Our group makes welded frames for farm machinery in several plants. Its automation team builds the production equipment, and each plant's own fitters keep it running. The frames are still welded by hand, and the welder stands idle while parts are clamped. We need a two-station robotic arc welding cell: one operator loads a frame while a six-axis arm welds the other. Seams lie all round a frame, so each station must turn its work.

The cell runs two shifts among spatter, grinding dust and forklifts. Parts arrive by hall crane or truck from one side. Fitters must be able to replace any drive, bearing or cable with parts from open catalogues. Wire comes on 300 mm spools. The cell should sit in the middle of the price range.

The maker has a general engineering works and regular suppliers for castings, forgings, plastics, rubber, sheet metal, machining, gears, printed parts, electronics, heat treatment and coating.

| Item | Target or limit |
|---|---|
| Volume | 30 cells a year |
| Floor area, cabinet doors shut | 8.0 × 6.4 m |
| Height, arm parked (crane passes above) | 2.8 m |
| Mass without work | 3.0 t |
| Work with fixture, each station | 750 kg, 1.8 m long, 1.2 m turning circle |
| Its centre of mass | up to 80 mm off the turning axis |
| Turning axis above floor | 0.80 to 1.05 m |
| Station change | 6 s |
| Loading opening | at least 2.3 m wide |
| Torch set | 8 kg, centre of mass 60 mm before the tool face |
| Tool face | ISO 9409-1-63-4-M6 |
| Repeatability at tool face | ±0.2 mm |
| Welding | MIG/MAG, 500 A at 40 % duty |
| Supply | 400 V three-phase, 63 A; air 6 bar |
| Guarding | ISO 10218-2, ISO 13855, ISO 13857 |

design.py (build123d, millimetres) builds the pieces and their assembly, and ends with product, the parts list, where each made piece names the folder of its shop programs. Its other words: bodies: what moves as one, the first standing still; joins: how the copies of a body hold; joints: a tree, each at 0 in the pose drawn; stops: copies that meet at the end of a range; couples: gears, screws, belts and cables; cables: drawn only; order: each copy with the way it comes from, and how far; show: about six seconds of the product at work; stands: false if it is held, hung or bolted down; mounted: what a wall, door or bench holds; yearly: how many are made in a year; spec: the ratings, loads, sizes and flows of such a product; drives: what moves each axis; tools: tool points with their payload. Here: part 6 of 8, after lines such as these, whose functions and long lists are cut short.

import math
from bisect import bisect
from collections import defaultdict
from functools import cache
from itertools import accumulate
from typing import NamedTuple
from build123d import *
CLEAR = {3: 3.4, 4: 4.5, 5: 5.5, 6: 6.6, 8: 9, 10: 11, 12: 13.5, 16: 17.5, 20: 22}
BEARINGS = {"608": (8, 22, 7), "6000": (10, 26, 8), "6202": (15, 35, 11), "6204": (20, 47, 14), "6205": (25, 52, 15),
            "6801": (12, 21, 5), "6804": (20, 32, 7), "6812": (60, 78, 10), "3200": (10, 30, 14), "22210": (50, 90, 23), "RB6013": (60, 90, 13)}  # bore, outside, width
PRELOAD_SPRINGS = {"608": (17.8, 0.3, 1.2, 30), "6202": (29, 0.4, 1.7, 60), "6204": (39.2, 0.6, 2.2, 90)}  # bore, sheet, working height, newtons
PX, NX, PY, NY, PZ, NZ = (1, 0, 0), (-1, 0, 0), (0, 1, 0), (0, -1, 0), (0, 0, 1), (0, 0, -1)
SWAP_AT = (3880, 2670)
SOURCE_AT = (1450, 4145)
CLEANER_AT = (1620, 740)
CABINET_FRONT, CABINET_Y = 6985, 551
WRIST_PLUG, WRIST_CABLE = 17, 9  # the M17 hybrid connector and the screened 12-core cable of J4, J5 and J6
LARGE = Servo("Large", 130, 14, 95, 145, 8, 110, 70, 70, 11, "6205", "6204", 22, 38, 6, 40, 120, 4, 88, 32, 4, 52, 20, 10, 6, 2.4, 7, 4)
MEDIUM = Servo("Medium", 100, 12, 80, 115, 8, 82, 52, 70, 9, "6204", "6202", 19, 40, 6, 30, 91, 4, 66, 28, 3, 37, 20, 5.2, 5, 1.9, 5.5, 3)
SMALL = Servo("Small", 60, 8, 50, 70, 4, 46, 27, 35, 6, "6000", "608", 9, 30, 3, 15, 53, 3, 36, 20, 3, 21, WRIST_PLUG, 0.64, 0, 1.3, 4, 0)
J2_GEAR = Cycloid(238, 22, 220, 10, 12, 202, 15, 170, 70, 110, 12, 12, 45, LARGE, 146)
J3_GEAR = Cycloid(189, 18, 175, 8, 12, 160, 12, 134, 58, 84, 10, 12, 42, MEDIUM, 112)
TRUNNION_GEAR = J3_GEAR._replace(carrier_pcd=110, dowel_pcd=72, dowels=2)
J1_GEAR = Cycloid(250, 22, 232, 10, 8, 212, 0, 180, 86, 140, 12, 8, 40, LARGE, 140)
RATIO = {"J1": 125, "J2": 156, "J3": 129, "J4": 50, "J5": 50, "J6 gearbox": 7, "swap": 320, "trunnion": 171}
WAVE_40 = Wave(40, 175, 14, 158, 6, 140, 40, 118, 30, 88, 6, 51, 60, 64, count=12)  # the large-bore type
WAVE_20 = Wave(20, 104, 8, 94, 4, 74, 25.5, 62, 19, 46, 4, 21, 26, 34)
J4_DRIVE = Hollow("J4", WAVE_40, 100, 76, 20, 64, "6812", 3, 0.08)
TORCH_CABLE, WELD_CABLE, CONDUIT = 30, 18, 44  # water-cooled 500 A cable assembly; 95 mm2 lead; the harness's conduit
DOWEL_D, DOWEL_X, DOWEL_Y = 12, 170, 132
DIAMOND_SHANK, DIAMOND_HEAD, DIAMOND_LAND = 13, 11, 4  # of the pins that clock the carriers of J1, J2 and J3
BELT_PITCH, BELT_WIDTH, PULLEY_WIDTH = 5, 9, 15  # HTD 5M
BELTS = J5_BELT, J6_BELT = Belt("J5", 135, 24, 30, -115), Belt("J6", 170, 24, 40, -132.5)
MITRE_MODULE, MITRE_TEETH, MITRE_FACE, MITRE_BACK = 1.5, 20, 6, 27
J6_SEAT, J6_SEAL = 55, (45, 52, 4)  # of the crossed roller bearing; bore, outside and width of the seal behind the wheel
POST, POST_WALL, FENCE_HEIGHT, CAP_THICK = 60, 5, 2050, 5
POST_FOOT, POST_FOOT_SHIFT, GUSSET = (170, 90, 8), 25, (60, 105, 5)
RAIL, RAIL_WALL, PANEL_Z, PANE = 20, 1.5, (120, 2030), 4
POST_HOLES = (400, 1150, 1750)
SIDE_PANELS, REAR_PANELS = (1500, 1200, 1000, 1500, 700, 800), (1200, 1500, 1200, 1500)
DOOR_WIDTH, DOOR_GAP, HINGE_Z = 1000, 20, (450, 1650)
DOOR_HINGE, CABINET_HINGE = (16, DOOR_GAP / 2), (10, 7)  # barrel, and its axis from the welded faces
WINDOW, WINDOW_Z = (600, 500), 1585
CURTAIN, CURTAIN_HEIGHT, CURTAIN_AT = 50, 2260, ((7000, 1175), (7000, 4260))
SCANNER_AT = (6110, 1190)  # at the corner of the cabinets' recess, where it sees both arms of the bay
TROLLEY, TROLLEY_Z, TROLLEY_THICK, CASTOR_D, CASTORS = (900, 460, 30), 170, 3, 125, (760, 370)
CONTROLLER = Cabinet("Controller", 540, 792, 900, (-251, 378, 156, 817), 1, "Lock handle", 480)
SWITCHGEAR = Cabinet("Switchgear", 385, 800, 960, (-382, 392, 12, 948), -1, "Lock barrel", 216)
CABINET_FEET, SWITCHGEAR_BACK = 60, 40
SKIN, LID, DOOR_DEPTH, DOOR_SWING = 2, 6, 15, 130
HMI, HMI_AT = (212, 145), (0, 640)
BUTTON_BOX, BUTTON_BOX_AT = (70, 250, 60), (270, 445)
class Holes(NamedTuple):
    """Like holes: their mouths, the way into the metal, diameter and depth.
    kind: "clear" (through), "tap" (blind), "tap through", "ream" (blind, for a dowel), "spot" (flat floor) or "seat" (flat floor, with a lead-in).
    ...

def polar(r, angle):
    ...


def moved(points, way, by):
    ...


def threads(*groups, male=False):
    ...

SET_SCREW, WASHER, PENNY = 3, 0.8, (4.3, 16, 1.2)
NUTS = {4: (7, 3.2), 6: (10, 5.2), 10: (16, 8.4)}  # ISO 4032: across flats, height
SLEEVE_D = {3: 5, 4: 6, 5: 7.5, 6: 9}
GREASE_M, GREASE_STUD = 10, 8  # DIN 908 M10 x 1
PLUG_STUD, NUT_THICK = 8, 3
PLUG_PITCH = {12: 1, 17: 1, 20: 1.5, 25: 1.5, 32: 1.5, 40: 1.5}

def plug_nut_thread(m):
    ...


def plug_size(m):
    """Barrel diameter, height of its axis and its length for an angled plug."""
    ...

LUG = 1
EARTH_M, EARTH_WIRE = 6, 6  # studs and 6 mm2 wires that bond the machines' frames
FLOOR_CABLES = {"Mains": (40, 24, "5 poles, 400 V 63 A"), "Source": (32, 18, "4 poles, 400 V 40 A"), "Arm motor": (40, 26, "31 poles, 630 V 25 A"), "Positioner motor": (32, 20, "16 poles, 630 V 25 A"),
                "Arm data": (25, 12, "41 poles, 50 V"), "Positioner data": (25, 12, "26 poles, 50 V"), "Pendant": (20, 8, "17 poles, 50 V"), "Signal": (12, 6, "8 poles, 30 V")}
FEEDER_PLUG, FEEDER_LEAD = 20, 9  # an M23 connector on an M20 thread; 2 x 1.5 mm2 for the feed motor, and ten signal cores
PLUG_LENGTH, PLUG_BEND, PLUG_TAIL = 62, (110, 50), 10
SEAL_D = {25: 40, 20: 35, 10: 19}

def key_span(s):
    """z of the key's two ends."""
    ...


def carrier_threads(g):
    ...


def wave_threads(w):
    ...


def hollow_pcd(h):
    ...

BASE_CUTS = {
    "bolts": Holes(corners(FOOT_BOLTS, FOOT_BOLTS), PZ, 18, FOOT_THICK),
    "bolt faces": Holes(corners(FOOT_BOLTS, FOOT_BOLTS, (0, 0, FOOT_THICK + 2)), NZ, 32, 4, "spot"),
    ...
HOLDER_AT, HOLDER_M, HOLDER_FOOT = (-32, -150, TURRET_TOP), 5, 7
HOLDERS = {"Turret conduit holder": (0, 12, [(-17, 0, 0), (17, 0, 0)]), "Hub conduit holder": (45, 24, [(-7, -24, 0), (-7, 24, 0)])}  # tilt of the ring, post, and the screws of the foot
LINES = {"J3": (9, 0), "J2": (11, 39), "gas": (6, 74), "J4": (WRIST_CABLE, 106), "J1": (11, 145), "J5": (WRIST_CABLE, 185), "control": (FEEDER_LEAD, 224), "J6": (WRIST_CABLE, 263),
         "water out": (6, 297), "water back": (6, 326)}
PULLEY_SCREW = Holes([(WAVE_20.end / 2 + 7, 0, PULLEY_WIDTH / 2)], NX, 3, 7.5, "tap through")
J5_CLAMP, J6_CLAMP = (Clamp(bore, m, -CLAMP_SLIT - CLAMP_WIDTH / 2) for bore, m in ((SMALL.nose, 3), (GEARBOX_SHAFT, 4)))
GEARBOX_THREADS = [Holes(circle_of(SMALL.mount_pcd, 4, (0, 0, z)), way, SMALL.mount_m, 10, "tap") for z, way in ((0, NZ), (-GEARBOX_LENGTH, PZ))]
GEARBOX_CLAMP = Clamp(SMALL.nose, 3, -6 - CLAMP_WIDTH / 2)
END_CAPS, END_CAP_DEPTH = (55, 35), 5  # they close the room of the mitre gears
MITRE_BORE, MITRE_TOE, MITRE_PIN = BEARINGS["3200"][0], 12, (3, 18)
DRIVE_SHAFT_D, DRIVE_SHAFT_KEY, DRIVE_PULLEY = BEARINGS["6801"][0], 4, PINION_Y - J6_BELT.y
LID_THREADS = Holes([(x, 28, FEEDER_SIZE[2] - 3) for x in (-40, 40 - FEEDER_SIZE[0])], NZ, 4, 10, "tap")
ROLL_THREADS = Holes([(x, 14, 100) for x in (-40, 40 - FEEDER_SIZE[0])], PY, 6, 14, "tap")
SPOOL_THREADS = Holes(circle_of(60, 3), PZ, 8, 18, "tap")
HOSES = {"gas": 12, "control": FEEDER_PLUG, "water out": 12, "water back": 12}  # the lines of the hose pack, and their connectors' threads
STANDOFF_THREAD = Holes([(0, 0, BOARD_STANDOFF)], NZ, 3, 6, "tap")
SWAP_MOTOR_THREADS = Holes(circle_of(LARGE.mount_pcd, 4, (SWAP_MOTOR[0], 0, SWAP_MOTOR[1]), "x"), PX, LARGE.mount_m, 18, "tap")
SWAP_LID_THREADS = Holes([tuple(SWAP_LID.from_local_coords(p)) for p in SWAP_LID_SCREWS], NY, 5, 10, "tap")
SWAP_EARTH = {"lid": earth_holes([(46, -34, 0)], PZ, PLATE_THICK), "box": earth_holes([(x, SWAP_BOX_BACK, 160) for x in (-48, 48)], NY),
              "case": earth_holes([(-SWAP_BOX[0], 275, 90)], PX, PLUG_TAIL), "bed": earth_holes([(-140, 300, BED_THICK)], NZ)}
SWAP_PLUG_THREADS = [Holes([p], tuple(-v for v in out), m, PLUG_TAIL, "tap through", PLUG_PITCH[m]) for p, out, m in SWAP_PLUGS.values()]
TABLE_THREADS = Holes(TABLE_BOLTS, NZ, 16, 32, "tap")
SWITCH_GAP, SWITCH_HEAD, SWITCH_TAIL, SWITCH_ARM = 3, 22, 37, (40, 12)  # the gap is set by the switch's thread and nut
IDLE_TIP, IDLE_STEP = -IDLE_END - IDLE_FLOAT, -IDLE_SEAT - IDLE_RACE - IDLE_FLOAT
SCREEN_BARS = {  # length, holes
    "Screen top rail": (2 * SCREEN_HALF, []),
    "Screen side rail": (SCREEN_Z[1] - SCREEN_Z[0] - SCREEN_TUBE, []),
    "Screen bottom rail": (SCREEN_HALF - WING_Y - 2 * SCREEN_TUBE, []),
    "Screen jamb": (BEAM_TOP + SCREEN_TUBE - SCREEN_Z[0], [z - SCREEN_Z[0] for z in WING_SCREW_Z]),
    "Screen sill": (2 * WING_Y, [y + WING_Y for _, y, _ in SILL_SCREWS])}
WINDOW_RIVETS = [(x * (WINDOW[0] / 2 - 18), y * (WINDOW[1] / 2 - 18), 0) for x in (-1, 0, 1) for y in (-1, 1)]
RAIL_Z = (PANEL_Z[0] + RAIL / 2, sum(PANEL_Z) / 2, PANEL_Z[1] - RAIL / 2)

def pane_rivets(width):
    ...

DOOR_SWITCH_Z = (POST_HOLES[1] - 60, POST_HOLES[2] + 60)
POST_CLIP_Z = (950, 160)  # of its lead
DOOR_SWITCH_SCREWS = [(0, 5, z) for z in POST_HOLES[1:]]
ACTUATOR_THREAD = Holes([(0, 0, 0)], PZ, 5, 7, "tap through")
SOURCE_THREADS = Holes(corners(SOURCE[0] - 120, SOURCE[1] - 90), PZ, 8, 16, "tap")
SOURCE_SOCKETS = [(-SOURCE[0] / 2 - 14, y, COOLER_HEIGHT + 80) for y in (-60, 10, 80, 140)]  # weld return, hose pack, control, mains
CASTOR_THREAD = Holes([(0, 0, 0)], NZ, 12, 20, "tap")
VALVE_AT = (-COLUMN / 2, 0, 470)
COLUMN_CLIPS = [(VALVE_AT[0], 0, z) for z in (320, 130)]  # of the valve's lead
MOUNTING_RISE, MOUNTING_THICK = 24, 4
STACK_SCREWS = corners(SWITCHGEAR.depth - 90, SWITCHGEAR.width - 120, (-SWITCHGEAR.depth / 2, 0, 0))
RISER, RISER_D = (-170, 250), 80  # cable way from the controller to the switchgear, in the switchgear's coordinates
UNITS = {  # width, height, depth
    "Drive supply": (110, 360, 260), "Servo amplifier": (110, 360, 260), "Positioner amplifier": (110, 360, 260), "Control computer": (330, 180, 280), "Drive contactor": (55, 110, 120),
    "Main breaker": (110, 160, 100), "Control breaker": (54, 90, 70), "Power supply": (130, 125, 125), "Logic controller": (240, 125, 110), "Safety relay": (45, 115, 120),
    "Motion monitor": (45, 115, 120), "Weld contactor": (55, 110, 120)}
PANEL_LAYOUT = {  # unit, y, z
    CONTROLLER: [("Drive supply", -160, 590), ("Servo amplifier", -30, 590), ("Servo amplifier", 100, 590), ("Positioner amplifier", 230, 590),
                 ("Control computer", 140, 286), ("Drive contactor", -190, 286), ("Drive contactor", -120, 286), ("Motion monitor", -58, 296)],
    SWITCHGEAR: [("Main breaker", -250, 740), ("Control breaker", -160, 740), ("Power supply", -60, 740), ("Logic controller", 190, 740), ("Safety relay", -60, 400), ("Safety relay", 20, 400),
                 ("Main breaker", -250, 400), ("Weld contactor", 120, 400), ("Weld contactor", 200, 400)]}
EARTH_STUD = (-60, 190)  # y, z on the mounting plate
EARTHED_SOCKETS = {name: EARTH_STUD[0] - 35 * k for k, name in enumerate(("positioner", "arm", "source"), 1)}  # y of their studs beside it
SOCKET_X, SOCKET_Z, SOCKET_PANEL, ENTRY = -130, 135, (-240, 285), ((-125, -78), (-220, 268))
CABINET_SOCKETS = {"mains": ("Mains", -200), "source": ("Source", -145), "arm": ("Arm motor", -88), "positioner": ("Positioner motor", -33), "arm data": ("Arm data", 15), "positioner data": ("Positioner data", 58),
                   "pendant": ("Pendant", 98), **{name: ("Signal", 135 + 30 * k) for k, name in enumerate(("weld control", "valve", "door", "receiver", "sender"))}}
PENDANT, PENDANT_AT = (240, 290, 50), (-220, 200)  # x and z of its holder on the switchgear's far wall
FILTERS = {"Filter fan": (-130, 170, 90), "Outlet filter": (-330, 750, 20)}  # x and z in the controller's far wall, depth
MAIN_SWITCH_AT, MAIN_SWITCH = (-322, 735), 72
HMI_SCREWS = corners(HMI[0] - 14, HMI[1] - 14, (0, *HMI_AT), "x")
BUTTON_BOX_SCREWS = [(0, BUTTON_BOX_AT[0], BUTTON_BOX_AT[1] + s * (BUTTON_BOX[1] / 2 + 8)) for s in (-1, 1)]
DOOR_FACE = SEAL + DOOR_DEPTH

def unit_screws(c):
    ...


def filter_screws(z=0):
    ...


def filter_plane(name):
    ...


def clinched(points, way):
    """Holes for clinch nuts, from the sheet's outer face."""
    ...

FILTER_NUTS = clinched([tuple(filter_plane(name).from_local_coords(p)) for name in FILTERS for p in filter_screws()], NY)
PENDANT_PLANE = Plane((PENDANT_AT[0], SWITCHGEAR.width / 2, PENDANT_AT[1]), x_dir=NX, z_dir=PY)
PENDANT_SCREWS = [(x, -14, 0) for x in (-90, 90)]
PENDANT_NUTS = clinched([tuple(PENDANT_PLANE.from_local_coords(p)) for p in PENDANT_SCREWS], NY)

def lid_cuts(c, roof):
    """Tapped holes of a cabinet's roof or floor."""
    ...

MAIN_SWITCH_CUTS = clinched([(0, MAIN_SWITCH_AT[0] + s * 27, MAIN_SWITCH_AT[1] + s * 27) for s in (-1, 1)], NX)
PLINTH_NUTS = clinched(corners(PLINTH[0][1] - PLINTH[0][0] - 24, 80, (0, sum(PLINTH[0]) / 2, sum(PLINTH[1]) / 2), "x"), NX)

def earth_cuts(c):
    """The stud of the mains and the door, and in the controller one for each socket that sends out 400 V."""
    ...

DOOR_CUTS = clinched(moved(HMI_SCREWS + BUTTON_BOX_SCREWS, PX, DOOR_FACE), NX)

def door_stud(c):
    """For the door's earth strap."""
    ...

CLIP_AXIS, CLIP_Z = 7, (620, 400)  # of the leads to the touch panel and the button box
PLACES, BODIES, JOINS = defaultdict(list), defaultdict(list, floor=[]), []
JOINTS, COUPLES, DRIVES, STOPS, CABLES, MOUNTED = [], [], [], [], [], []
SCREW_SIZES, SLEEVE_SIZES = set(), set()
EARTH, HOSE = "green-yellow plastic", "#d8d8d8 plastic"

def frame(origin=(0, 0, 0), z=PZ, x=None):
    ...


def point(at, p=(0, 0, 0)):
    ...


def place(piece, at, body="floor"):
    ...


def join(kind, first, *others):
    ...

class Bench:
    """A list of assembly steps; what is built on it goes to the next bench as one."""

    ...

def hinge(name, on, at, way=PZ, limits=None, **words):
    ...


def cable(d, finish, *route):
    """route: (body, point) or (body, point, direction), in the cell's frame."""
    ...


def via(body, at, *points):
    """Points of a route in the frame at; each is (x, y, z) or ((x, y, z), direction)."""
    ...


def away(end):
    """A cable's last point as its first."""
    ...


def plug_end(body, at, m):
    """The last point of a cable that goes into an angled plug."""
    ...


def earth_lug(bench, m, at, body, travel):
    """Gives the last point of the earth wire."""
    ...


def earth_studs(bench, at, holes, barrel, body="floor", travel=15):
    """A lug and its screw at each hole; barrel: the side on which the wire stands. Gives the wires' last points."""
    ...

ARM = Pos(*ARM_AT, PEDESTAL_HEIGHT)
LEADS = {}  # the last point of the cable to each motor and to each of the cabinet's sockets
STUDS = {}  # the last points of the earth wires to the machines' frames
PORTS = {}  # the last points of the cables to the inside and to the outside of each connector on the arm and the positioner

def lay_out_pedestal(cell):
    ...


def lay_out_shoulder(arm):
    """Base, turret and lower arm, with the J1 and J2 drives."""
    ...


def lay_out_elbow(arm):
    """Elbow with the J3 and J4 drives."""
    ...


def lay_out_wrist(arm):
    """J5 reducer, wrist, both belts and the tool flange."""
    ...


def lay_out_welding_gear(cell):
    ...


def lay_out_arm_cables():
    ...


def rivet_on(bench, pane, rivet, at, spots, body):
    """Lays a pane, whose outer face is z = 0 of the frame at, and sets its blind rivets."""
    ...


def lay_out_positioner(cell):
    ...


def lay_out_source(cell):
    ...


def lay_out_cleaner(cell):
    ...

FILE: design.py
def clinch_nuts(bench, sheet, at, holes, body, *moves):
    nuts = [place("Clinch nut", at * frame(p, holes.way), body) for p in moved(holes.at, holes.way, holes.depth)]
    join("press", sheet, *bench.steer(nuts, at, tuple(Vector(holes.way) * 20), *moves))


def cabinet_door(c, at, body, pins):
    """Gives the door's bench and the end of its earth strap."""
    door = Bench(body)
    leaf = door.fit(f"{c.name} door", at, body)
    for half in door.put([place("Cabinet hinge socket half", p * Rot(0, 0, -90 * c.hinged), body) for p in pins], at, (0, c.hinged, 0), 20):
        join("weld", half, leaf)  # TIG
    stud_at = at * frame(door_stud(c), NX, PY)
    join("press", leaf, door.fit("Clinch stud", stud_at, body, NZ, 15))
    strap = earth_lug(door, 4, stud_at * Pos(0, 0, SKIN), body, 20)
    door.fit("Nut M4", stud_at * Pos(0, 0, SKIN + LUG), body, PZ, 20)
    if c is SWITCHGEAR:
        clinch_nuts(door, leaf, at, DOOR_CUTS, body)
        join("glue", leaf, *door.put([place("Cable clip", at * frame((DOOR_FACE - SKIN, c.door[0] + 100, z), NX, PY), body) for z in CLIP_Z], at, NX, 30))
        door.fit("Touch panel", at * frame((DOOR_FACE, *HMI_AT), PX, PY), body, PZ, 60)
        box_at = at * frame((DOOR_FACE, *BUTTON_BOX_AT), PX, PY)
        buttons = [("Stop button", 80), ("Start button", 10), ("Reset button", -35), ("Reset button", -90)]
        door.put([place("Button box", box_at, body), *(place(name, box_at * Pos(0, y, BUTTON_BOX[2]), body) for name, y in buttons)], box_at, PZ, 20)
        door.screw(4, 10, at, moved(HMI_SCREWS, PX, DOOR_FACE + 5), NX, body)
        door.screw(4, 8, at, moved(BUTTON_BOX_SCREWS, PX, DOOR_FACE + 3), NX, body)
    return door, strap


def lay_out_cabinet(cell, c, at, studs):
    """Gives the terminals of the cabinet's units, and adds its earth stud to studs."""
    bench, n, far = Bench(c.name.lower()), c.name, c.depth + 20
    floor = bench.fit(f"{n} floor", at)
    wrap = bench.fit(f"{n} wrap", at, "floor", PZ, 30)
    clinch_nuts(bench, wrap, at, FILTER_NUTS if c is CONTROLLER else PENDANT_NUTS, "floor", (far, 0, 0))
    plate = bench.fit(f"{n} mounting plate", at, "floor", PX, c.depth)
    if c is CONTROLLER:
        join("weld", floor, bench.fit("Socket panel", at, "floor", PZ, 30))
    roof = bench.fit(f"{n} roof", at * Pos(0, 0, c.height - LID), "floor", PZ, 30)
    front = bench.fit(f"{n} front", at, "floor", PX, 30)
    join("weld", wrap, floor, plate, roof, front)  # MAG, ground flush
    z0, z1 = c.door[2:]
    reach = CABINET_HINGE[1]
    pins = [at * Pos(reach, c.door[c.hinged > 0] + reach * c.hinged, z) for z in (z0 + 60, z1 - 60)]
    join("weld", front, *bench.put([place("Cabinet hinge pin half", p) for p in pins], at, PX, 30))
    if c is CONTROLLER:
        clinch_nuts(bench, front, at, MAIN_SWITCH_CUTS, "floor", (0, 200, 0), (60, 0, 0))
        for side, nuts in ((1, PLINTH_NUTS.at[:2]), (-1, PLINTH_NUTS.at[2:])):
            clinch_nuts(bench, front, at, clinched(nuts, NX), "floor", (0, 60 * side, 0), (60, 0, 0))
        for x, y, _ in lid_cuts(c, False)[0].at:
            bench.fit("Cabinet foot", at * Pos(x, y, -CABINET_FEET), "floor", NZ, 25)
            bench.steer(place("Nut M10", at * Pos(x, y, LID)), at, (0, 0, 20), (-100 - x, -y, 280), (150, 0, 0))
        for name, (kind, y) in CABINET_SOCKETS.items():
            m, plug_at = FLOOR_CABLES[kind][0], at * frame((SOCKET_X, y, SOCKET_Z), PX, NZ)
            bench.steer(place(f"{kind} plug", plug_at), at, (12, 0, 0), (0, 0, 160), (200, 0, 0))
            bench.steer(place(f"Plug nut M{m}", plug_at * Pos(0, 0, -MOUNTING_THICK - NUT_THICK) * Rot(0, 0, 30)), at, (-12, 0, 0), (0, 0, 160), (250, 0, 0))
            LEADS[name] = via("floor", at, ((SOCKET_X + plug_size(m)[1], y, LID), PZ)) + plug_end("floor", plug_at, m)
        join("glue", floor, bench.steer(place("Cable entry", at), at, (55, 0, 5), (0, 0, 250), (150, 0, 0)))
        bench.fit("Main switch", at * frame((0, *MAIN_SWITCH_AT), PX, PY), "floor", PZ, 80)
        bench.screw(4, 10, at, moved(MAIN_SWITCH_CUTS.at, PX, 5), NX)
        bench.fit("Socket cover", at, "floor", PX, 20)
        bench.screw(4, 8, at, moved(PLINTH_NUTS.at, PX, SKIN), NX)
        for name in FILTERS:
            bench.fit(name, filter_at := at * filter_plane(name).location, "floor", PZ, 100)
            bench.screw(4, 10, filter_at, filter_screws(5), NZ)
    else:
        join("glue", wrap, *bench.steer([place("Cable clip", at * frame((-150, SKIN - c.width / 2, z - 60), PY, PX)) for z in CLIP_Z], at, (0, 100, 0), (far, 0, 0)))
        bench.fit("Pendant holder", holder_at := at * PENDANT_PLANE.location, "floor", PZ, 20)
        bench.screw(4, 8, holder_at, moved(PENDANT_SCREWS, PZ, 3), NZ)
    units = [(name, at * frame((SKIN + MOUNTING_RISE - c.depth, y, z), PX, PY)) for name, y, z in PANEL_LAYOUT[c]]
    for name, unit_at in units:
        bench.fit(name, unit_at, "floor", PZ, far)
    bench.screw(4, 8, at, moved(unit_screws(c), PX, 3), NX, travel=far)
    stud, *to_sockets = (end for holes in earth_cuts(c) for end in earth_studs(bench, at, holes, PZ, travel=far))
    studs.append(stud)
    STUDS.update(zip(EARTHED_SOCKETS, to_sockets))
    join("glue", front, bench.fit(f"{n} gasket", at, "floor", PX, 20))
    cell.put(bench, at, PZ, 50)
    if c is SWITCHGEAR:
        cell.screw(6, 12, at, moved(STACK_SCREWS, PZ, LID), NZ, travel=60, aside=(far, 0, 0))
        join("snap", "Controller roof-1", cell.steer(place("Riser grommet", at * Pos(*RISER, LID)), at, (0, 0, 60), (far, 0, 0)))
    body, lock = f"{n.lower()} door", f"{n.lower()} lock"
    door, strap = cabinet_door(c, at, body, pins)
    lock_at = at * frame((DOOR_FACE, *c.lock_at), PX, (0, c.hinged, 0))
    cell.steer(place("Lock tongue", lock_at, lock), lock_at, (40, 0, 0), (0, 0, 80))
    cell.put(door, path=[[0, 0, 17], [80, 0, 0]])
    cell.fit(c.lock, lock_at, lock, PZ, 40)
    hinge(lock, body, lock_at, holds_by="hand")  # a quarter turn between stops inside the lock; the gasket's pressure on the tongue keeps it
    hinge(body, "floor", pins[0], (0, 0, c.hinged), (0, DOOR_SWING), after={lock: 90}, lifts_off=True)  # it ends at a fence post
    _, y, z = door_stud(c)
    cable(4, EARTH, *away(strap), *via("floor", at, (-60, y - 30 * c.hinged, z - 90), (-130, y - 100 * c.hinged, z + 60), (-200, EARTH_STUD[0] + 40 * c.hinged, 100)), *studs[-1])
    return [(unit_at, (0, 11 - UNITS[name][1] / 2, UNITS[name][2] - 18)) for name, unit_at in units]


def along_fence():
    """The leads of the door switch and the light curtain run under the fence's bottom rail to their sockets in the cabinet."""
    far, partition = sum(REAR_PANELS) + POST * len(REAR_PANELS), SWAP_AT[0]
    door_y = far - POST / 2 - DOOR_WIDTH - DOOR_GAP - 14

    z, r = PANEL_Z[0] - 3.5, 40

    def under_the_cabinet(socket):
        return [("floor", (CABINET_FRONT - 300, LEADS[socket][0][1][1], 20), PX), *LEADS[socket]]

    def round_the_rear(off, socket):
        """off: from the middle of the posts."""
        inside = [(off + r, far - off), (off, far - off - r), (off, off + r), (off + r, off), (CABINET_FRONT - 700, off), (CABINET_FRONT - 600, off + 100)]
        return [("floor", (x, y, z), way) for (x, y), way in zip(inside, (NX, NY, NY, PX, PX, PY))] + [("floor", (CABINET_FRONT - 560, CABINET_Y + 120, 40), PX), *under_the_cabinet(socket)]

    (x0, y0), (x1, y1) = CURTAIN_AT
    clips = [("floor", (partition - POST / 2 - CLIP_AXIS, door_y - 36, height), NZ) for height in POST_CLIP_Z]
    cable(5, "grey rubber", ("floor", (partition - 45, door_y, DOOR_SWITCH_Z[0]), NZ), *clips, ("floor", (partition - 45, door_y, z), PY),
          ("floor", (partition - 45, far - 40 - r, z), PY), ("floor", (partition - 45 - r, far - 40, z), NX), *round_the_rear(40, "door"))
    cable(5, "grey rubber", ("floor", (x1, y1 + CURTAIN / 2, z), PY), ("floor", (x1 + 24, y1 + 200, z), PY), ("floor", (x1 + 24, far - 34 - r, z), PY), ("floor", (x1 + 24 - r, far - 34, z), NX), *round_the_rear(34, "receiver"))
    cable(5, "grey rubber", ("floor", (x0 - CURTAIN / 2, y0, 60), NX), ("floor", (x0 - 400, y0 - 200, 30), NY), *under_the_cabinet("sender"))
    x, y = SCANNER_AT  # its lead joins the sender's, whose eight cores serve both
    cable(5, "grey rubber", ("floor", (x + 30, y, 50), PX), ("floor", (x + 250, y0 - 60, 5), PX), ("floor", (x0 - 250, y0 - 60, 5), PX), ("floor", (x0 - CURTAIN / 2, y0, 130), PX))

def lay_out_controls(cell):
    lower = Pos(CABINET_FRONT, CABINET_Y, CABINET_FEET)
    upper = lower * Pos(-SWITCHGEAR_BACK, 0, CONTROLLER.height)
    studs = []
    supply, amp1, amp2, amp3, computer, contactor1, contactor2, monitor = lay_out_cabinet(cell, CONTROLLER, lower, studs)
    breaker, small_breaker, power, logic, relay1, relay2, weld_breaker, weld1, weld2 = lay_out_cabinet(cell, SWITCHGEAR, upper, studs)
    at = upper * PENDANT_PLANE.location
    pendant, _ = cell.put([place("Teach pendant", at), place("Pendant stop button", at * Pos(-70, PENDANT[1] - 35, PENDANT[2] + 3.5))], at, PY, 120)
    join("rests", pendant, "Pendant holder-1")
    # The pendant's 15 m lead reaches the torch; the turns in which it hangs are left out
    cable(8, "grey rubber", *via("floor", at, ((0, 0, 30), NY)), *via("floor", lower, ((-260, CONTROLLER.width / 2 + 30, 60), NZ), ((-260, 300, -45), NY), ((-200, CABINET_SOCKETS["pendant"][1], -45), PX)), *LEADS["pendant"])

    def out(unit, x=0):
        at, (_, y, z) = unit
        return via("floor", at, ((x, y, z), PZ), (x, y - 25, z + 55))

    def into(unit, x=0):
        first, second = out(unit, x)
        return [second, (first[0], first[1], [-v for v in first[2]])]

    def socket(name):
        y = CABINET_SOCKETS[name][1]
        return via("floor", lower, ((SOCKET_X - PLUG_STUD, y, SOCKET_Z), NX), ((SOCKET_X - 55, y, SOCKET_Z + 55), PZ))

    def riser(x, y, way):
        return via("floor", upper, *[((RISER[0] + x, RISER[1] + y, z), (0, 0, way)) for z in (-60 * way, 60 * way)])

    def switch(z, way):
        return via("floor", lower, (-125, MAIN_SWITCH_AT[0], MAIN_SWITCH_AT[1] + 4 * z), ((-70, MAIN_SWITCH_AT[0], MAIN_SWITCH_AT[1] + z), (way, 0, 0)))[::way]

    places = iter([polar(29, a) for a in range(0, 360, 18)])  # of the thin leads in the riser

    def down(d, finish, source, *rest):
        cable(d, finish, *out(source), *riser(*next(places), -1), *rest)

    def to_unit(unit, x=0):
        return via("floor", lower, (-165, point(unit[0])[1] - CABINET_Y + x, 480)) + into(unit, x)

    cable(18, "black rubber", *socket("mains"), *via("floor", lower, (-160, -300, 420)), *switch(-10, 1))
    cable(18, "black rubber", *switch(10, -1), *via("floor", lower, (-150, 150, 810)), *riser(-12, 0, 1), *into(breaker, -30))
    cable(6, EARTH, *socket("mains"), *via("floor", lower, (-260, EARTH_STUD[0], 170)), *studs[0])
    cable(6, EARTH, *socket("mains"), *riser(*next(places), 1), *via("floor", upper, (-200, EARTH_STUD[0], 150)), *studs[1])
    for name in EARTHED_SOCKETS:  # on through the earth core of its floor cable
        cable(EARTH_WIRE, EARTH, socket(name)[0], *STUDS[name])
    cable(12, "black rubber", *out(breaker), *riser(8, 11, -1), *to_unit(contactor1, -11))
    cable(14, "black rubber", *socket("source"), *riser(8, -10, 1), *into(weld2, 14))
    along_fence()
    for relay, drive_contactor, weld_contactor in ((relay1, contactor1, weld1), (relay2, contactor2, weld2)):  # coils and mirror contacts
        down(5, "blue rubber", relay, *to_unit(drive_contactor, 8))
        cable(5, "blue rubber", *out(relay, -8), *into(weld_contactor))
    for name, unit in (("door", relay1), ("pendant", relay2), ("valve", relay1), ("pendant", logic), ("receiver", logic), ("sender", logic), ("positioner data", logic), ("weld control", logic)):
        cable(5, "blue rubber", *socket(name), *riser(*next(places), 1), *into(unit, 12))
    down(6, "blue rubber", power, *to_unit(computer, 100))
    down(6, "red rubber", power, *to_unit(contactor1, 20))  # the brakes' supply passes both contactors
    cable(6, "red rubber", *out(contactor1, 20), *into(contactor2, 20))
    down(4, "grey rubber", logic, *to_unit(computer, 60))
    down(5, "yellow rubber", logic, *to_unit(monitor))
    for amp in (amp1, amp2, amp3):
        cable(4, "grey rubber", *out(computer, -60), *via("floor", lower, (-185, 80, 300)), *into(amp, -35))
        cable(5, "red rubber", *out(contactor2, 20), *via("floor", lower, (-200, -70, 330)), *into(amp, -24))
        down(6, "yellow rubber", logic, *to_unit(amp))  # safe torque off: two channels for each axis
    x, z, depth = FILTERS["Filter fan"]
    cable(4, "blue rubber", *out(computer, 130), *via("floor", lower, ((x - 83, CONTROLLER.width / 2 - depth, z), PY)))
    for d, a, b in ((12, contactor1, contactor2), (12, contactor2, supply), (10, supply, amp1), (10, amp1, amp2), (10, amp2, amp3), (10, breaker, small_breaker), (6, small_breaker, power), (5, power, logic),
                    (5, logic, relay2), (5, relay1, relay2), (14, weld_breaker, weld1), (14, weld1, weld2)):
        cable(d, "black rubber", *out(a, 14), *into(b, -14))
    cable(14, "black rubber", *out(breaker, -30), *via("floor", upper, (-200, -280, 480)), *into(weld_breaker, -30))  # bridged on the breakers' live side
    for d, finish, name, unit in ((12, "orange rubber", "arm", amp1), (12, "orange rubber", "arm", amp2), (12, "orange rubber", "positioner", amp3), (8, "grey rubber", "positioner data", amp3),
                                  (5, "grey rubber", "arm data", computer), (5, "grey rubber", "pendant", computer), (4, "grey rubber", "weld control", computer)):
        cable(d, finish, *socket(name), *into(unit, 35 if d == 12 else 15))
    cable(8, "grey rubber", *socket("arm data"), *via("floor", lower, (-225, -58, 215)), *into(monitor))
    ends = (((-70, -120, 635), ((DOOR_FACE - 40, *HMI_AT), PX)), ((-40, 180, 435), ((DOOR_FACE, *BUTTON_BOX_AT), PX)))
    for unit, z, end, on_door, on_wall in zip((logic, relay2), CLIP_Z, ends, PLACES["Cable clip"][-2:], PLACES["Cable clip"][-4:]):  # a slack loop crosses the hinge
        cable(6, "blue rubber", *out(unit, 14), *via("floor", upper, (-215, -300, z - 55)), *via("floor", on_wall, ((0, 0, CLIP_AXIS), PX)), *via("floor", upper, (-75, -345, z - 160)),
              *via("switchgear door", on_door, ((0, 0, CLIP_AXIS), PX)), *via("switchgear door", upper, *end))


def lay_out_floor_cables():
    """They lie at the foot of the left wall and are tied along the rear one, clear of loading bay and door.."""
    # The ties that hold them and the guards' leads to the fence are left out

    def run(d, *corners):
        """Straights with rounded corners; a corner with no height lies on the floor."""
        spots = [Vector(*(*p, d / 2)[:3]) for p in corners]
        ways = [(b - a).normalized() for a, b in zip(spots, spots[1:])]
        return [("floor", tuple(p), tuple(way)) for a, b, way in zip(spots, spots[1:], ways) for p in (a + way * 70, b - way * 70)]

    def to_cabinet(socket, start, *corners):
        d, lane, y = FLOOR_CABLES[CABINET_SOCKETS[socket][0]][1], corners[-1][1], LEADS[socket][0][1][1]
        x = CABINET_FRONT - CONTROLLER.depth + 90 - lane
        cable(d, HOSE, *start, *run(d, *corners, (x, lane), (x, y), (CABINET_FRONT - 300, y)), *LEADS[socket])

    def rear_wall(y, z, lane):
        return (260, y), (tied, y, z), (tied, 330, z), (200, lane)

    def from_source(k):
        """Gives the cable's first points, and where it comes to the floor and to the rear wall."""
        start = via("floor", Pos(*SOURCE_AT, TROLLEY_Z), (SOURCE_SOCKETS[k], NX))
        y = start[0][1][1]
        return start + [("floor", (985, y + 60, 360))], (930, y + 270), y + 940

    def to_swap(off, lane):
        """From its lane along the partition, and on under the beam."""
        x = SWAP_AT[0] - off
        return [(x - 140, lane), (x - 140, 890), (x - 360, 1130), (x - 360, 1900), (x - 590, 2150), (x - 590, 3150 + off), (x - 380, 3300 + off), (x - 200, 3200 + off)]

    tied = POST / 2 + 16
    behind_the_arm = via("floor", Pos(), (1125, 2665, 770), (1100, 2730, 620), (1230, 2950, 180))
    to_cabinet("arm", away(PORTS["motors"][1]) + behind_the_arm, (1260, 3040), *rear_wall(4040, 145, 172))
    to_cabinet("arm data", away(PORTS["data"][1]) + via("floor", Pos(), (1170, 2770, 590), (1250, 2960, 180)), (1280, 3050), *rear_wall(4070, 166, 150))
    to_cabinet("positioner", away(PORTS["swap motors"][1]), *to_swap(0, 198)[::-1])
    to_cabinet("positioner data", away(PORTS["swap data"][1]), *to_swap(-18, 217)[::-1])
    x, _, z = VALVE_AT
    valve = via("floor", Pos(*CLEANER_AT, 0), ((x - 28, 5, z - 24), NZ), *((p, NZ) for p in moved(COLUMN_CLIPS, NX, CLIP_AXIS)), (x - 20, -90, 40))
    to_cabinet("valve", valve, (CLEANER_AT[0] + x - 28, 620), (CLEANER_AT[0] + x - 28, 330), (1750, 50, 115), (5800, 50, 115), (6000, 230))
    for k, socket, z, lane in ((2, "weld control", 200, 138), (3, "source", 216, 122)):
        start, down, y = from_source(k)
        to_cabinet(socket, start, down, *rear_wall(y, z, lane))
    start, down, y = from_source(1)  # hose pack: current, gas, water and the feeder's control, which part behind the arm
    parting = [("floor", (1290, 2900, 150), (-0.3, -0.6, 0.7))]
    cable(32, HOSE, *start, *run(32, down, *rear_wall(y, 150, 0)[:2], (tied, 4200, 150), (260, 4200), (1350, 3040)), *parting)
    cable(WELD_CABLE, HOSE, *parting, *via("floor", Pos(), (1170, 2640, 490)), *PORTS["weld"][1])
    for k, name in enumerate(HOSES):
        cable(LINES[name][0], HOSE, *parting, *via("floor", Pos(), (1150, 2622 + 9 * k, 490), (1190, 2582 + 9 * k, 700)), *PORTS[name][1])
    start, down, y = from_source(0)  # weld return
    cable(WELD_CABLE, HOSE, *start, *run(WELD_CABLE, down, *rear_wall(y, 184, 198), *to_swap(22, 198)), *PORTS["swap weld"][1])


def fence_panel(at, width, body="floor", door=False, low=False):
    """Frame and pane on a bench of their own; x runs along the panel."""
    bench = Bench(f"panel {len(PLACES['Panel upright']) // 2 + 1}")
    left = bench.fit("Panel upright", at * Pos(RAIL / 2, 0, 0), body)
    rails = bench.put([place(f"Panel rail {width}", at * frame((0, 0, z), PX, PY), body) for z in RAIL_Z], at, PX, 30)
    right = bench.fit("Panel upright", at * Pos(width - RAIL / 2, 0, sum(PANEL_Z)) * Rot(0, 180, 0), body, NX, 30)
    for upright in (left, right):
        join("weld", upright, *rails)  # MAG
    if door:
        join("weld", right, *bench.put([place("Door hinge socket half", at * Pos(width + DOOR_GAP / 2, 0, z) * Rot(0, 0, 180), body) for z in HINGE_Z], at, PX, 30))
    pane_at = at * frame((0, RAIL / 2 + PANE, 0), NY, PX)
    rivet_on(bench, "Door pane" if door else f"Low pane {width}" if low else f"Pane {width}", "Pane rivet", pane_at, pane_rivets(width), body)
    if door:
        rivet_on(bench, "Viewing window", "Screen rivet", pane_at * Pos(width / 2, WINDOW_Z, -PANE), WINDOW_RIVETS, body)
        bench.fit("Door actuator", at * frame((0, 0, POST_HOLES[2]), NX), body, PZ, 10)
        bench.screw(5, 8, at, [(RAIL_WALL, 0, POST_HOLES[2])], NX, body, RAIL + 10, (0, -80, 0))
    return bench


def lay_out_fence(cell):
    xs = [0, *accumulate(w + POST for w in SIDE_PANELS)]
    ys = [0, *accumulate(w + POST for w in REAR_PANELS)]
    far, front, partition, recess = ys[-1], xs[-1], xs[3], xs[-2]
    door_post = far - POST - DOOR_WIDTH - 2 * DOOR_GAP
    # Each run has the hazard, and so its panes, on its left: a blow presses them onto their frames
    runs = [[(x, 0) for x in xs], [(0, y) for y in ys[::-1]], [(x, far) for x in xs[::-1]], [(front, far - 1500 - POST), (front, far)], [(partition, 0), (partition, 700 + POST)],
            [(recess, 0), (recess, 1000 + POST), (front, 1000 + POST), (front, 1300 + 2 * POST)]]
    spots = list(dict.fromkeys([p for run in runs for p in run] + [(partition, door_post)]))

    def foot_turn(x, y):
        """Feet stand across the wall, their long end inside."""
        return 0 if x == 0 and y < far else -90 if y == far else 180 if x == front or y else 90

    posts = [Pos(x, y, 0) * Rot(0, 0, foot_turn(x, y)) for x, y in spots]
    feet = cell.put([place("Post foot", at) for at in posts], way=PZ, travel=20)
    tubes = cell.put([place("Post", at) for at in posts], way=PZ, travel=20)
    gussets = cell.put([place("Post gusset", at * frame((POST / 2, 0, POST_FOOT[2]), NY, PX)) for at in posts], way=PZ, travel=20)
    door_at = Pos(partition, door_post + POST / 2 + DOOR_GAP, 0) * Rot(0, 0, 90)
    pins = [door_at * Pos(DOOR_WIDTH + DOOR_GAP / 2, 0, z) * Rot(0, 0, 180) for z in HINGE_Z]
    hinge_post = tubes[spots.index((partition, far))]
    join("weld", hinge_post, *cell.put([place("Door hinge pin half", at) for at in pins], way=NY, travel=30))
    caps = cell.put([place("Post cap", at * Pos(0, 0, FENCE_HEIGHT - CAP_THICK)) for at in posts], way=PZ, travel=30)
    for foot, tube, gusset, cap in zip(feet, tubes, gussets, caps):
        join("weld", tube, foot, gusset)  # MAG
        join("press", tube, cap)
    MOUNTED.extend(feet)
    for run in runs:
        for a, b in zip(run, run[1:]):
            width = round(math.dist(a, b)) - POST
            at = Pos(*a, 0) * Rot(0, 0, math.degrees(math.atan2(b[1] - a[1], b[0] - a[0]))) * Pos(POST / 2, 0, 0)
            cell.put(fence_panel(at, width, low=a[1] == b[1] == 0 and partition in (a[0], b[0])), at, PZ, FENCE_HEIGHT)
            for x, way in ((RAIL_WALL, NX), (width - RAIL_WALL, PX)):
                cell.screw(5, 8, at, [(x, 0, z) for z in POST_HOLES[::2]], way, travel=RAIL + 10, aside=(0, -80, 0))
    clips = [place("Cable clip", frame((partition - POST / 2, door_post, z), NX, NZ)) for z in POST_CLIP_Z]
    join("glue", tubes[spots.index((partition, door_post))], *cell.put(clips, way=NX, travel=30))
    switch_at = Pos(partition, door_post + POST / 2, 0)
    switch = cell.fit("Door switch", switch_at, "floor", PY, 50)
    cell.screw(5, 10, switch_at, DOOR_SWITCH_SCREWS, NY, travel=20)
    cell.put(fence_panel(door_at, DOOR_WIDTH, "service door", True), path=[[0, 0, 28], [80, 0, 0]])
    count = len(PLACES["Panel upright"])
    hinge("service door", "floor", pins[0], PZ, (0, 90), lifts_off=True)
    STOPS.extend([{"joint": "service door", "at": 0, "between": ["Door pane-1", switch]}, {"joint": "service door", "at": 90, "between": [f"Panel upright-{count}", hinge_post]}])
    for k, (x, y) in enumerate(CURTAIN_AT):
        at = Pos(x, y, 0) * Rot(0, 0, 180 * k)
        MOUNTED.append(cell.put([place(f"Light curtain {part}", at) for part in ("foot", "column", "cap")], at, PZ, 50)[0])
    MOUNTED.append(cell.fit("Bay scanner", Pos(*SCANNER_AT, 0), "floor", PZ, 50))


CELL, ARM_BENCH = Bench("cell"), Bench("arm")
lay_out_pedestal(CELL)
lay_out_shoulder(ARM_BENCH)
lay_out_elbow(ARM_BENCH)
lay_out_wrist(ARM_BENCH)
CELL.put(ARM_BENCH, ARM, PZ, 50)
for side in (-1, 1):
    CELL.screw(16, 45, ARM, [p for p in moved(BASE_CUTS["bolt faces"].at, NZ, 4) if p[1] * side > 0], NZ, aside=(0, 400 * side, 0))
lay_out_welding_gear(CELL)
lay_out_arm_cables()
lay_out_positioner(CELL)
lay_out_source(CELL)
lay_out_cleaner(CELL)
lay_out_controls(CELL)
lay_out_fence(CELL)
lay_out_floor_cables()


# ================================================================ pieces
PIECES = {}
ORANGE, YELLOW, DARK, GREY = "#f2a30a paint", "#f0b010 paint", "#4f5354 paint", "#9a9e9d paint"
FENCE_GREY, BLUE, BLACK = "#8c8c8e paint", "#2a22a8 paint", "black paint"
STEEL, STRONG, SHEET, CAST, BAR = "mild steel S235", "structural steel S355", "steel DC01", "aluminium A356", "aluminium 6061-T6"


def made(material, finish, *names):
    for name in names:
        PIECES[name] = {"folder": name.lower().replace(" ", "_"), "material": material, "finish": finish}


def bought(what, *parts):
    """parts: (name, material, finish, grams, its threads)."""
    for name, material, finish, grams, *tapped in parts:
        PIECES[name] = {"bought": what, "material": material, "finish": finish, "grams": grams, **({"threads": tapped[0]} if tapped else {})}


def stud(d, length, pitch=0, at=(0, 0, 0), way=NZ):
    return threads(Holes([at], way, d, length, "tap", pitch), male=True)


made("ductile iron", DARK, "Base")
made(CAST, ORANGE, "Turret", "Lower arm", "Elbow", "Forearm")
made(BAR, ORANGE, "Wrist yoke")
made(BAR, "#7b7e80 paint", "J4 tube")
made(BAR, "#6f7274 paint", "J4 motor can", "Wrist cap")
made(BAR, "#8d9092 paint", "J5 servo housing", "J1 motor spacer")
made("PA6", "#55585a plastic", "Liner bush")
made("stainless steel 304", "steel", "J4 liner")
made("alloy steel 42CrMo4", "steel", "J6 spindle", "J6 pinion")
made("steel C45", "steel", "J4 rotor shaft", "J6 drive shaft", "Idle shaft")
made("steel C45", "blackened steel", "Tool flange")
made("PA12", ORANGE, "Belt cover", "Motor dome", "Motor hood", "Idle cap")
made("rubber NBR", "black rubber", "Cable guide", "Harness seal")
made("steel C45", "blackened steel", "Shoulder load plate", "Elbow load plate")
made("phenolic laminate", "#6b4423 plastic", "Faceplate insulator", "Idle liner")
made(STEEL, "steel", "Idle spacer")
made(STEEL, "#a6a4b2 paint", "Socket panel")
made(SHEET, "#a6a4b2 paint", "Socket cover")
made("PA12", "#55585a plastic", "J4 motor cap")
made(STEEL, DARK, "Feeder saddle", "Feeder shelf", "Connector plate", "Junction box lid", "Bed", "Trolley deck")
made(STEEL, GREY, "Spool bracket", "Pedestal foot", "Pedestal shell", "Pedestal top")
made("FR4", "green", "Resolver board")
made(STEEL, "#2c2e2f paint", "Stop bracket", "Switch arm")
made(STEEL, YELLOW, "Stop lug", "Beam sole", "Beam side", "Beam top", "Beam slope", "Beam rib", "Crosshead", "Crosshead cap", "Corner gusset",
     *(f"{kind} {part}" for kind in ("Driven", "Idle") for part in ("inner cheek", "outer cheek", "upper strip", "lower strip")))
made("steel C45", "#a3abad paint", "Faceplate")
made(BAR, "aluminium", "Motor adapter")
made("steel C45", YELLOW, "Idle housing")
made(STRONG, "#14301f paint", *SCREEN_BARS)
made("PC", "#9fe8ee clear", "Screen pane")
made(STEEL, FENCE_GREY, "Post", "Post gusset")
made(STEEL, "#b4b4b6 paint", "Post foot")
made(STRONG, FENCE_GREY, "Panel upright")
made(STRONG, "#b4b4b6 paint", *(f"Panel rail {w}" for w in (300, 700, 800, 1000, 1200, 1500)))
made("PC", "#9fe8ee clear", "Door pane", "Low pane 1000", "Low pane 1500", *(f"Pane {w}" for w in (300, 700, 800, 1000, 1200, 1500)))
made("PC", "#e03c40 clear", "Viewing window")
made(STEEL, BLUE, "Cleaner foot", "Cleaner column", "Cleaner plate")
made(SHEET, BLUE, "Cleaner tray", "Bottle shelf")
for c, colour in ((CONTROLLER, "#a6a4b2 paint"), (SWITCHGEAR, "#ececec paint")):
    made(SHEET, colour, f"{c.name} wrap", f"{c.name} front", f"{c.name} door")
    made(STEEL, colour, f"{c.name} floor", f"{c.name} roof", f"{c.name} mounting plate")
PIECES["Controller door"]["finish"] = ORANGE

for s, grams in ((LARGE, (2700, 750, 1350, 1050, 150, 190, 60)), (MEDIUM, (1500, 400, 730, 520, 75, 95, 30)), (SMALL, (240, 45, 100, 105, 14, 28, 8))):
    n = f"{s.name} servo"
    made(BAR, "#8d9092 paint", f"{n} housing")
    made(BAR, "aluminium", f"{n} end shield")
    made("steel C45", "steel", f"{n} shaft")
    made("PA12", "#8d9092 paint", f"{n} cap")
    bought(f"frameless servo motor {s.stator} x {s.stack}, 400 V, {s.torque} N m", (f"{n} stator", "laminated silicon steel", "steel", grams[0]),
           (f"{n} windings", "copper, potted", "copper", grams[1]), (f"{n} rotor", "steel ring with neodymium magnets", "nickel", grams[2]))
    bought(f"spring-applied brake {round(1.8 * s.torque, 1)} N m, 24 V, {s.brake} x {s.brake_length}", (f"{n} brake", STEEL, "zinc steel", grams[3]), (f"{n} brake disc", "steel hub with linings", "black linings", grams[4]))
    bought(f"frameless resolver {s.resolver}, 7 V", (f"{n} resolver", "laminated silicon steel", "steel", grams[5]), (f"{n} resolver rotor", "laminated silicon steel", "copper", grams[6]))
    bore = BEARINGS[s.front][0]
    bought(f"radial shaft seal {bore} x {SEAL_D[bore]} x 7", (f"{n} seal", "rubber NBR", "black rubber", round(bore / 2)))
    bought(f"parallel key DIN 6885 A {s.key} x {s.key} x {key_span(s)[1] - key_span(s)[0]}", (f"{n} key", "steel C45", "steel", 7 if s.key > 3 else 0.8))
    hole, sheet, _, newtons = PRELOAD_SPRINGS[s.rear]
    outside = BEARINGS[s.rear][1] - 0.4
    bought(f"wave spring washer for bearing {s.rear}, {outside} x {hole} x {sheet}, {newtons} N", (f"{n} preload spring", "spring steel", "blackened steel", round((outside ** 2 - hole ** 2) * sheet / 162, 1)))
made("PC", "#9fe8ee clear", "Screen skirt")
made(STEEL, YELLOW, "Beam hanger")
made(STEEL, "#14301f paint", "Screen hanger")
made(STEEL, DARK, "Bed fin")
made(STEEL, YELLOW, "Floor sill")
for h, grams in ((J4_DRIVE, (430, 165, 200, 440, 55, 200, 30)),):
    n = h.name
    bought(f"frameless torque motor {h.stator} x {h.stack}, bore {h.rotor_bore}, 400 V, {h.torque} N m", (f"{n} stator", "laminated silicon steel", "steel", grams[0]),
           (f"{n} windings", "copper, potted", "copper", grams[1]), (f"{n} rotor", "steel ring with neodymium magnets", "nickel", grams[2]))
    bought(f"hollow spring-applied brake {round(1.8 * h.torque, 1)} N m, 24 V, {hollow_pcd(h) + 8} x 14", (f"{n} brake", STEEL, "zinc steel", grams[3]), (f"{n} brake disc", "steel hub with linings", "black linings", grams[4]))
    bought(f"hollow resolver {hollow_pcd(h) + 8}, 7 V", (f"{n} resolver", "laminated silicon steel", "steel", grams[5]), (f"{n} resolver rotor", "laminated silicon steel", "copper", grams[6]))
for n, g, ratio, torque, grams in (("J1", J1_GEAR, RATIO["J1"], 1176, (9500, 10500, 300)), ("J2", J2_GEAR, RATIO["J2"], 1600, (8000, 13000, 370)),
                                   ("J3", J3_GEAR, RATIO["J3"], 784, (3900, 5400, 290)), ("Trunnion", TRUNNION_GEAR, RATIO["trunnion"], 784, (3900, 5400, 290))):
    bought(f"{'' if g.sunk else 'hollow '}cycloidal reducer {g.flange}, {ratio} to 1, {torque} N m, with main bearings and seal", (f"{n} reducer case", "alloy steel", "#85888a paint", grams[0]),
           (f"{n} reducer carrier", "alloy steel", "steel", grams[1], threads(carrier_threads(g))), (f"{n} reducer input gear", "alloy steel", "steel", grams[2]))
for w, torque, grams in ((WAVE_40, 137, (5250, 1650, 800)), (WAVE_20, 25, (960, 276, 150))):
    n = f"Strain wave {w.size}"
    bought(f"strain wave reducer, hollow unit {w.size} with long input end h6, 50 to 1, {torque} N m, bore {w.bore}", (f"{n} housing", "alloy steel", "#6f7274 paint", grams[0]),
           (f"{n} output", "bearing steel", "steel", grams[1], threads(wave_threads(w))), (f"{n} input shaft", "alloy steel", "steel", grams[2]))
bought(f"right-angle hollow cycloidal turntable reducer, {RATIO['swap']} to 1, 3100 N m, tilting moment 20000 N m",
       ("Swap reducer case", "cast iron", DARK, 105000, threads(SWAP_MOTOR_THREADS, *SWAP_PLUG_THREADS, SWAP_LID_THREADS, SWAP_EARTH["box"], SWAP_EARTH["case"])), ("Swap reducer table", "alloy steel", YELLOW, 125000, threads(TABLE_THREADS)),
       ("Swap reducer input shaft", "alloy steel", "steel", 600))
bought(f"planetary gearbox {SMALL.square}, {RATIO['J6 gearbox']} to 1, 20 N m, 3 arcmin, clamp hub, long neck for a pulley", ("J6 gearbox case", "aluminium", "#6f7274 paint", 520, threads(*GEARBOX_THREADS)),
       ("J6 gearbox input", "alloy steel", "steel", 80, threads(GEARBOX_CLAMP.thread)), ("J6 gearbox output", "alloy steel", "steel", 110))
bought(f"mitre gear module {MITRE_MODULE}, {MITRE_TEETH} teeth, case-hardened and ground, bore {MITRE_BORE}", ("Mitre gear", "case-hardening steel 16MnCr5", "steel", 42))
bought("locating pin 5 x 7 with M4 stud", ("Locating pin", "steel", "steel", 1.6, stud(4, 6)))
bought("radial shaft seal {} x {} x {}".format(*J6_SEAL), ("J6 seal", "rubber NBR", "black rubber", 3))
for d in END_CAPS:
    bought(f"rubber-covered gearbox end cap {d} x {END_CAP_DEPTH}", (f"End cap {d}", "rubber NBR", "black rubber", round(d * d / 250)))
bought("parallel key DIN 6885 A 4 x 4 x 14", ("Drive shaft key", "steel C45", "steel", 1.7))
bought("screw plug DIN908 M10x1, steel, hexagon socket 5", ("Grease plug", "steel", "zinc steel", 8, stud(GREASE_M, GREASE_STUD, 1)))
bought("slotted spring pin ISO 8752 {} x {}, heavy duty, 6.32 kN".format(*MITRE_PIN), ("Cross pin", "spring steel", "steel", 0.6))
SPECIAL_BEARINGS = {"6804": "flanged deep groove ball", "6812": "deep groove ball", "3200": "double-row angular contact ball", "22210": "spherical roller", "RB6013": "crossed roller"}
for size, (bore, outside, width) in BEARINGS.items():
    for ring, share in (("inner", 0.3), ("outer", 0.7)):
        name = f"Bearing {size} {ring} ring"
        if size in SPECIAL_BEARINGS:
            bought(f"{SPECIAL_BEARINGS[size]} bearing {size}, sealed, {bore} x {outside} x {width}", (name, "bearing steel 100Cr6", "steel", round(share * (outside ** 2 - bore ** 2) * width / 240)))
        else:
            PIECES[name] = {"bought": f"BEARING {size}"}
for m, length in SCREW_SIZES:
    PIECES[f"Screw M{m}x{length}"] = {"bought": f"ISO4762 M{m}x{length}"}
for m, length in SLEEVE_SIZES:
    bought(f"knurled compression limiter M{m} x {length}, outside {SLEEVE_D[m]}", (f"Sleeve M{m}x{length}", "steel", "zinc steel", round((SLEEVE_D[m] ** 2 - CLEAR[m] ** 2) * length / 162, 1)))
PIECES.update({"Set screw": {"bought": f"ISO4026 M3x{SET_SCREW}"}, "Washer": {"bought": "ISO7089 M4"}, "Washer M10": {"bought": "ISO7089 M10"}, "Clinch nut": {"bought": "CLINCH M4"}, "Clinch stud": {"bought": "STUD M4x10"}})
PIECES.update({f"Nut M{m}": {"bought": f"ISO4032 M{m}"} for m in NUTS})
PIECES["Dowel"] = {"bought": f"ISO2338 {DOWEL_D}x24"}
bought(f"diamond locating pin {DOWEL_D} x {DIAMOND_SHANK + DIAMOND_HEAD}, hardened, shank m6, head g6", ("Diamond pin", "steel", "steel", 18))
bought("angled hybrid servo connector M20 with plug, 630 V 20 A", ("Motor plug M20", "zinc", "nickel", 110, stud(20, PLUG_STUD, PLUG_PITCH[20])))
for coding, (kind, (m, d, rating)) in zip("ABCDEFGH", FLOOR_CABLES.items()):
    bought(f"angled circular connector M{m} with plug, {rating}, coding {coding}", (f"{kind} plug", "zinc", "nickel", round(m ** 3 / 80), stud(m, PLUG_STUD, PLUG_PITCH[m])))
    if f"{kind} connector" in PLACES:
        bought(f"straight circular connector M{m} with plug, {rating}, coding {coding}", (f"{kind} connector", "zinc and rubber", "black plastic", round(m ** 3 / 100), stud(m, PLUG_TAIL, PLUG_PITCH[m])))
bought("angled hybrid servo connector M17 with plug, 4 power contacts 630 V 9 A, 8 signal contacts", ("Motor plug M17", "zinc", "nickel", 65, stud(WRIST_PLUG, PLUG_STUD, PLUG_PITCH[WRIST_PLUG])))
bought("straight circular connector M23 on an M20 thread, with plug, 12 poles, 160 V 8 A", ("Feeder connector", "zinc", "nickel", 90, stud(FEEDER_PLUG, PLUG_TAIL, PLUG_PITCH[FEEDER_PLUG])))
for m, grams in ((12, 1.6), (17, 3.3), (20, 4.5), (25, 7), (32, 12), (40, 19)):
    bought(f"thin lock nut M{m} x {PLUG_PITCH[m]}", (f"Plug nut M{m}", "brass", "nickel", grams, threads(plug_nut_thread(m))))
for m, grams in ((3, 0.7), (4, 1.5), (6, 3.5)):
    bought(f"earth lug M{m} with toothed washer", (f"Earth lug M{m}", "copper", "tin", grams))
bought("insulated weld cable panel socket with plug, 95 mm2, 500 A", ("Weld terminal", "brass and rubber", "black plastic", 420, stud(25, PLUG_TAIL, PLUG_PITCH[25])))
bought("straight hybrid servo connector M20 with plug, 630 V 20 A", ("Servo lead connector", "zinc", "nickel", 90, stud(20, PLUG_TAIL, PLUG_PITCH[20])))
bought("bulkhead quick coupling M12 with plug, for 6 mm hose", ("Hose coupling", "brass", "brass", 35, stud(12, PLUG_TAIL, PLUG_PITCH[12])))
for name, (tilt, _, _) in HOLDERS.items():
    bought(f"conduit holder {CONDUIT} with strain relief, {tilt} degrees, on a steel-bushed foot for two M{HOLDER_M}", (name, "PA6-GF30", "#55585a plastic" if tilt else "#b8c828 plastic", 50))
bought("large or penny washer M4, {1} x {2}, zinc steel".format(*PENNY), ("Pulley washer", "steel", "zinc steel", 1.8))
bought("insulating screw bush M10, epoxy glass", ("Insulating bush", "epoxy glass", "#b8a868 plastic", 1.7))
bought(f"zirconia dowel pin {DOWEL_D} x 24", ("Ceramic dowel", "zirconia", "white plastic", 16))
bought("large-flange blind rivet 4.8 x 10, head 16, aluminium, grip 4 to 6", ("Pane rivet", "aluminium", "aluminium", 1.5))
bought("large-flange blind rivet 4.8 x 14, head 16, aluminium, grip 7 to 10", ("Screen rivet", "aluminium", "aluminium", 1.7))
bought("large-flange blind rivet 4.8 x 28, head 16, aluminium, grip 19 to 23", ("Skirt rivet", "aluminium", "aluminium", 2.4))
PIECES["Pane rivet"]["set"] = PIECES["Screen rivet"]["set"] = PIECES["Skirt rivet"]["set"] = True
bought("teach pendant 24 V with emergency stop, three-position enabling switch, mode key and 15 m lead", ("Teach pendant", "PC-ABS", "#46484a plastic", 1100), ("Pendant stop button", "PC", "#b01428 plastic", 40))
bought("wall pocket for the teach pendant", ("Pendant holder", "ABS", "#46484a plastic", 260))
bought("split foam cable entry, self-adhesive", ("Cable entry", "PU foam", "black rubber", 30))
bought("hexagon standoff M3 x 12, male and female", ("Standoff", "brass", "brass", 2, threads(STANDOFF_THREAD) + stud(3, 4)))
for name, teeth, clamp, grams in (("Motor pulley", J5_BELT.small, J5_CLAMP, 50), ("J6 motor pulley", J6_BELT.small, J6_CLAMP, 55)):
    bought(f"timing pulley HTD 5M, {teeth} teeth, 9 mm belt, bore {clamp.bore}, keyway, clamp hub", (name, "aluminium", "aluminium", grams, threads(clamp.thread)))
bought(f"timing pulley HTD 5M, {J6_BELT.large} teeth, 9 mm belt, bore {DRIVE_SHAFT_D}, keyway, boss and counterbore", ("J6 wrist pulley", "aluminium", "aluminium", 115))

bought(f"timing pulley HTD 5M, {J5_BELT.large} teeth, 9 mm belt, bore 34, tapped M3", ("Wrist pulley", "aluminium", "aluminium", 35, threads(PULLEY_SCREW)))
for name, b in zip(("Timing belt", "J6 timing belt"), BELTS):
    bought(f"timing belt round-tooth 5 mm, 9 wide, endless, {BELT_PITCH * b.teeth} long, {b.teeth} teeth", (name, "rubber", "black rubber", round(0.155 * b.teeth)))
    PIECES[name]["flexible"] = True
bought("torch mount with collision sensor and neck socket, 500 A", ("Torch mount", "aluminium", "#626566 paint", 950))
bought("four-roll MIG/MAG robot feeder, 42 V, with gas valve", ("Feeder case", "PA6-GF30", "#5a5b5c plastic", 4800, threads(LID_THREADS, ROLL_THREADS)), ("Feeder lid", "PC", "#b4cdf2 plastic", 350),
       ("Feeder rolls", "steel", "steel", 1300), ("Feeder inlet", "PA6", "#d8dc50 plastic", 40))
bought("spool holder with brake and cover, with a 300 mm spool of 1.2 mm filler", ("Spool cover", "ABS", "#55585a plastic", 2600, threads(SPOOL_THREADS)), ("Wire spool", "steel", "copper", 15500))
bought("rubber buffer 40 x 25, M10 stud", ("Buffer", "rubber", "black rubber", 60, stud(10, 16)))
bought("inductive safety switch M12 with lock nut, 24 V, range 4 mm", ("Station switch", "brass", "nickel", 30, stud(12, SWITCH_TAIL, 1)))
bought("rotary weld return coupling 500 A", ("Earth coupling pin", "copper", "copper", 480, stud(16, 22, 0, (0, 0, IDLE_TIP), PZ)), ("Earth coupling brush", "brass", "brass", 750))
bought("weld-on bullet hinge 16 x 80", ("Door hinge pin half", STEEL, FENCE_GREY, 75), ("Door hinge socket half", STEEL, FENCE_GREY, 55))
bought("weld-on bullet hinge 10 x 50", ("Cabinet hinge pin half", STEEL, BLACK, 18), ("Cabinet hinge socket half", STEEL, BLACK, 14))
bought("tube plug 60 x 60", ("Post cap", "PP", "black plastic", 22))
bought("coded magnetic door switch with stop strip, 24 V, two channels", ("Door switch", "aluminium", "#c8c428 paint", 1500))
bought("coded actuator 18 x 7 with holding magnet, 20 N, range 10 mm", ("Door actuator", "brass", "nickel", 12, threads(ACTUATOR_THREAD)))
bought("safety light curtain in a floor column, 24 V, resolution 30 mm, field 2000 mm high", ("Light curtain foot", STEEL, "#b4b4b6 paint", 900), ("Light curtain column", "aluminium", "#c8c428 paint", 7000), ("Light curtain cap", "PP", "#55585a plastic", 40))
bought("safety laser scanner on a floor stand, 24 V, 270 degrees, protective range 5.5 m", ("Bay scanner", "aluminium", "#c8c428 paint", 3000))
bought("MIG/MAG power source 400 V, 500 A, with water cooler", ("Power source case", SHEET, "#5c5d5f paint", 82000, threads(SOURCE_THREADS)), ("Power source side", SHEET, "#e2e2e2 paint", 3500),
       ("Power source panel", "PC", "#a9b0b0 plastic", 400), ("Power source filler", "PP", "#a0a0a4 plastic", 100), ("Power source latch", "PA6", "black plastic", 20))
bought("bolt-hole swivel castor 125 with brake, 100 kg", ("Castor fork", STEEL, "zinc steel", 600, threads(CASTOR_THREAD)), ("Castor wheel", "PP", "#48494a plastic", 350))
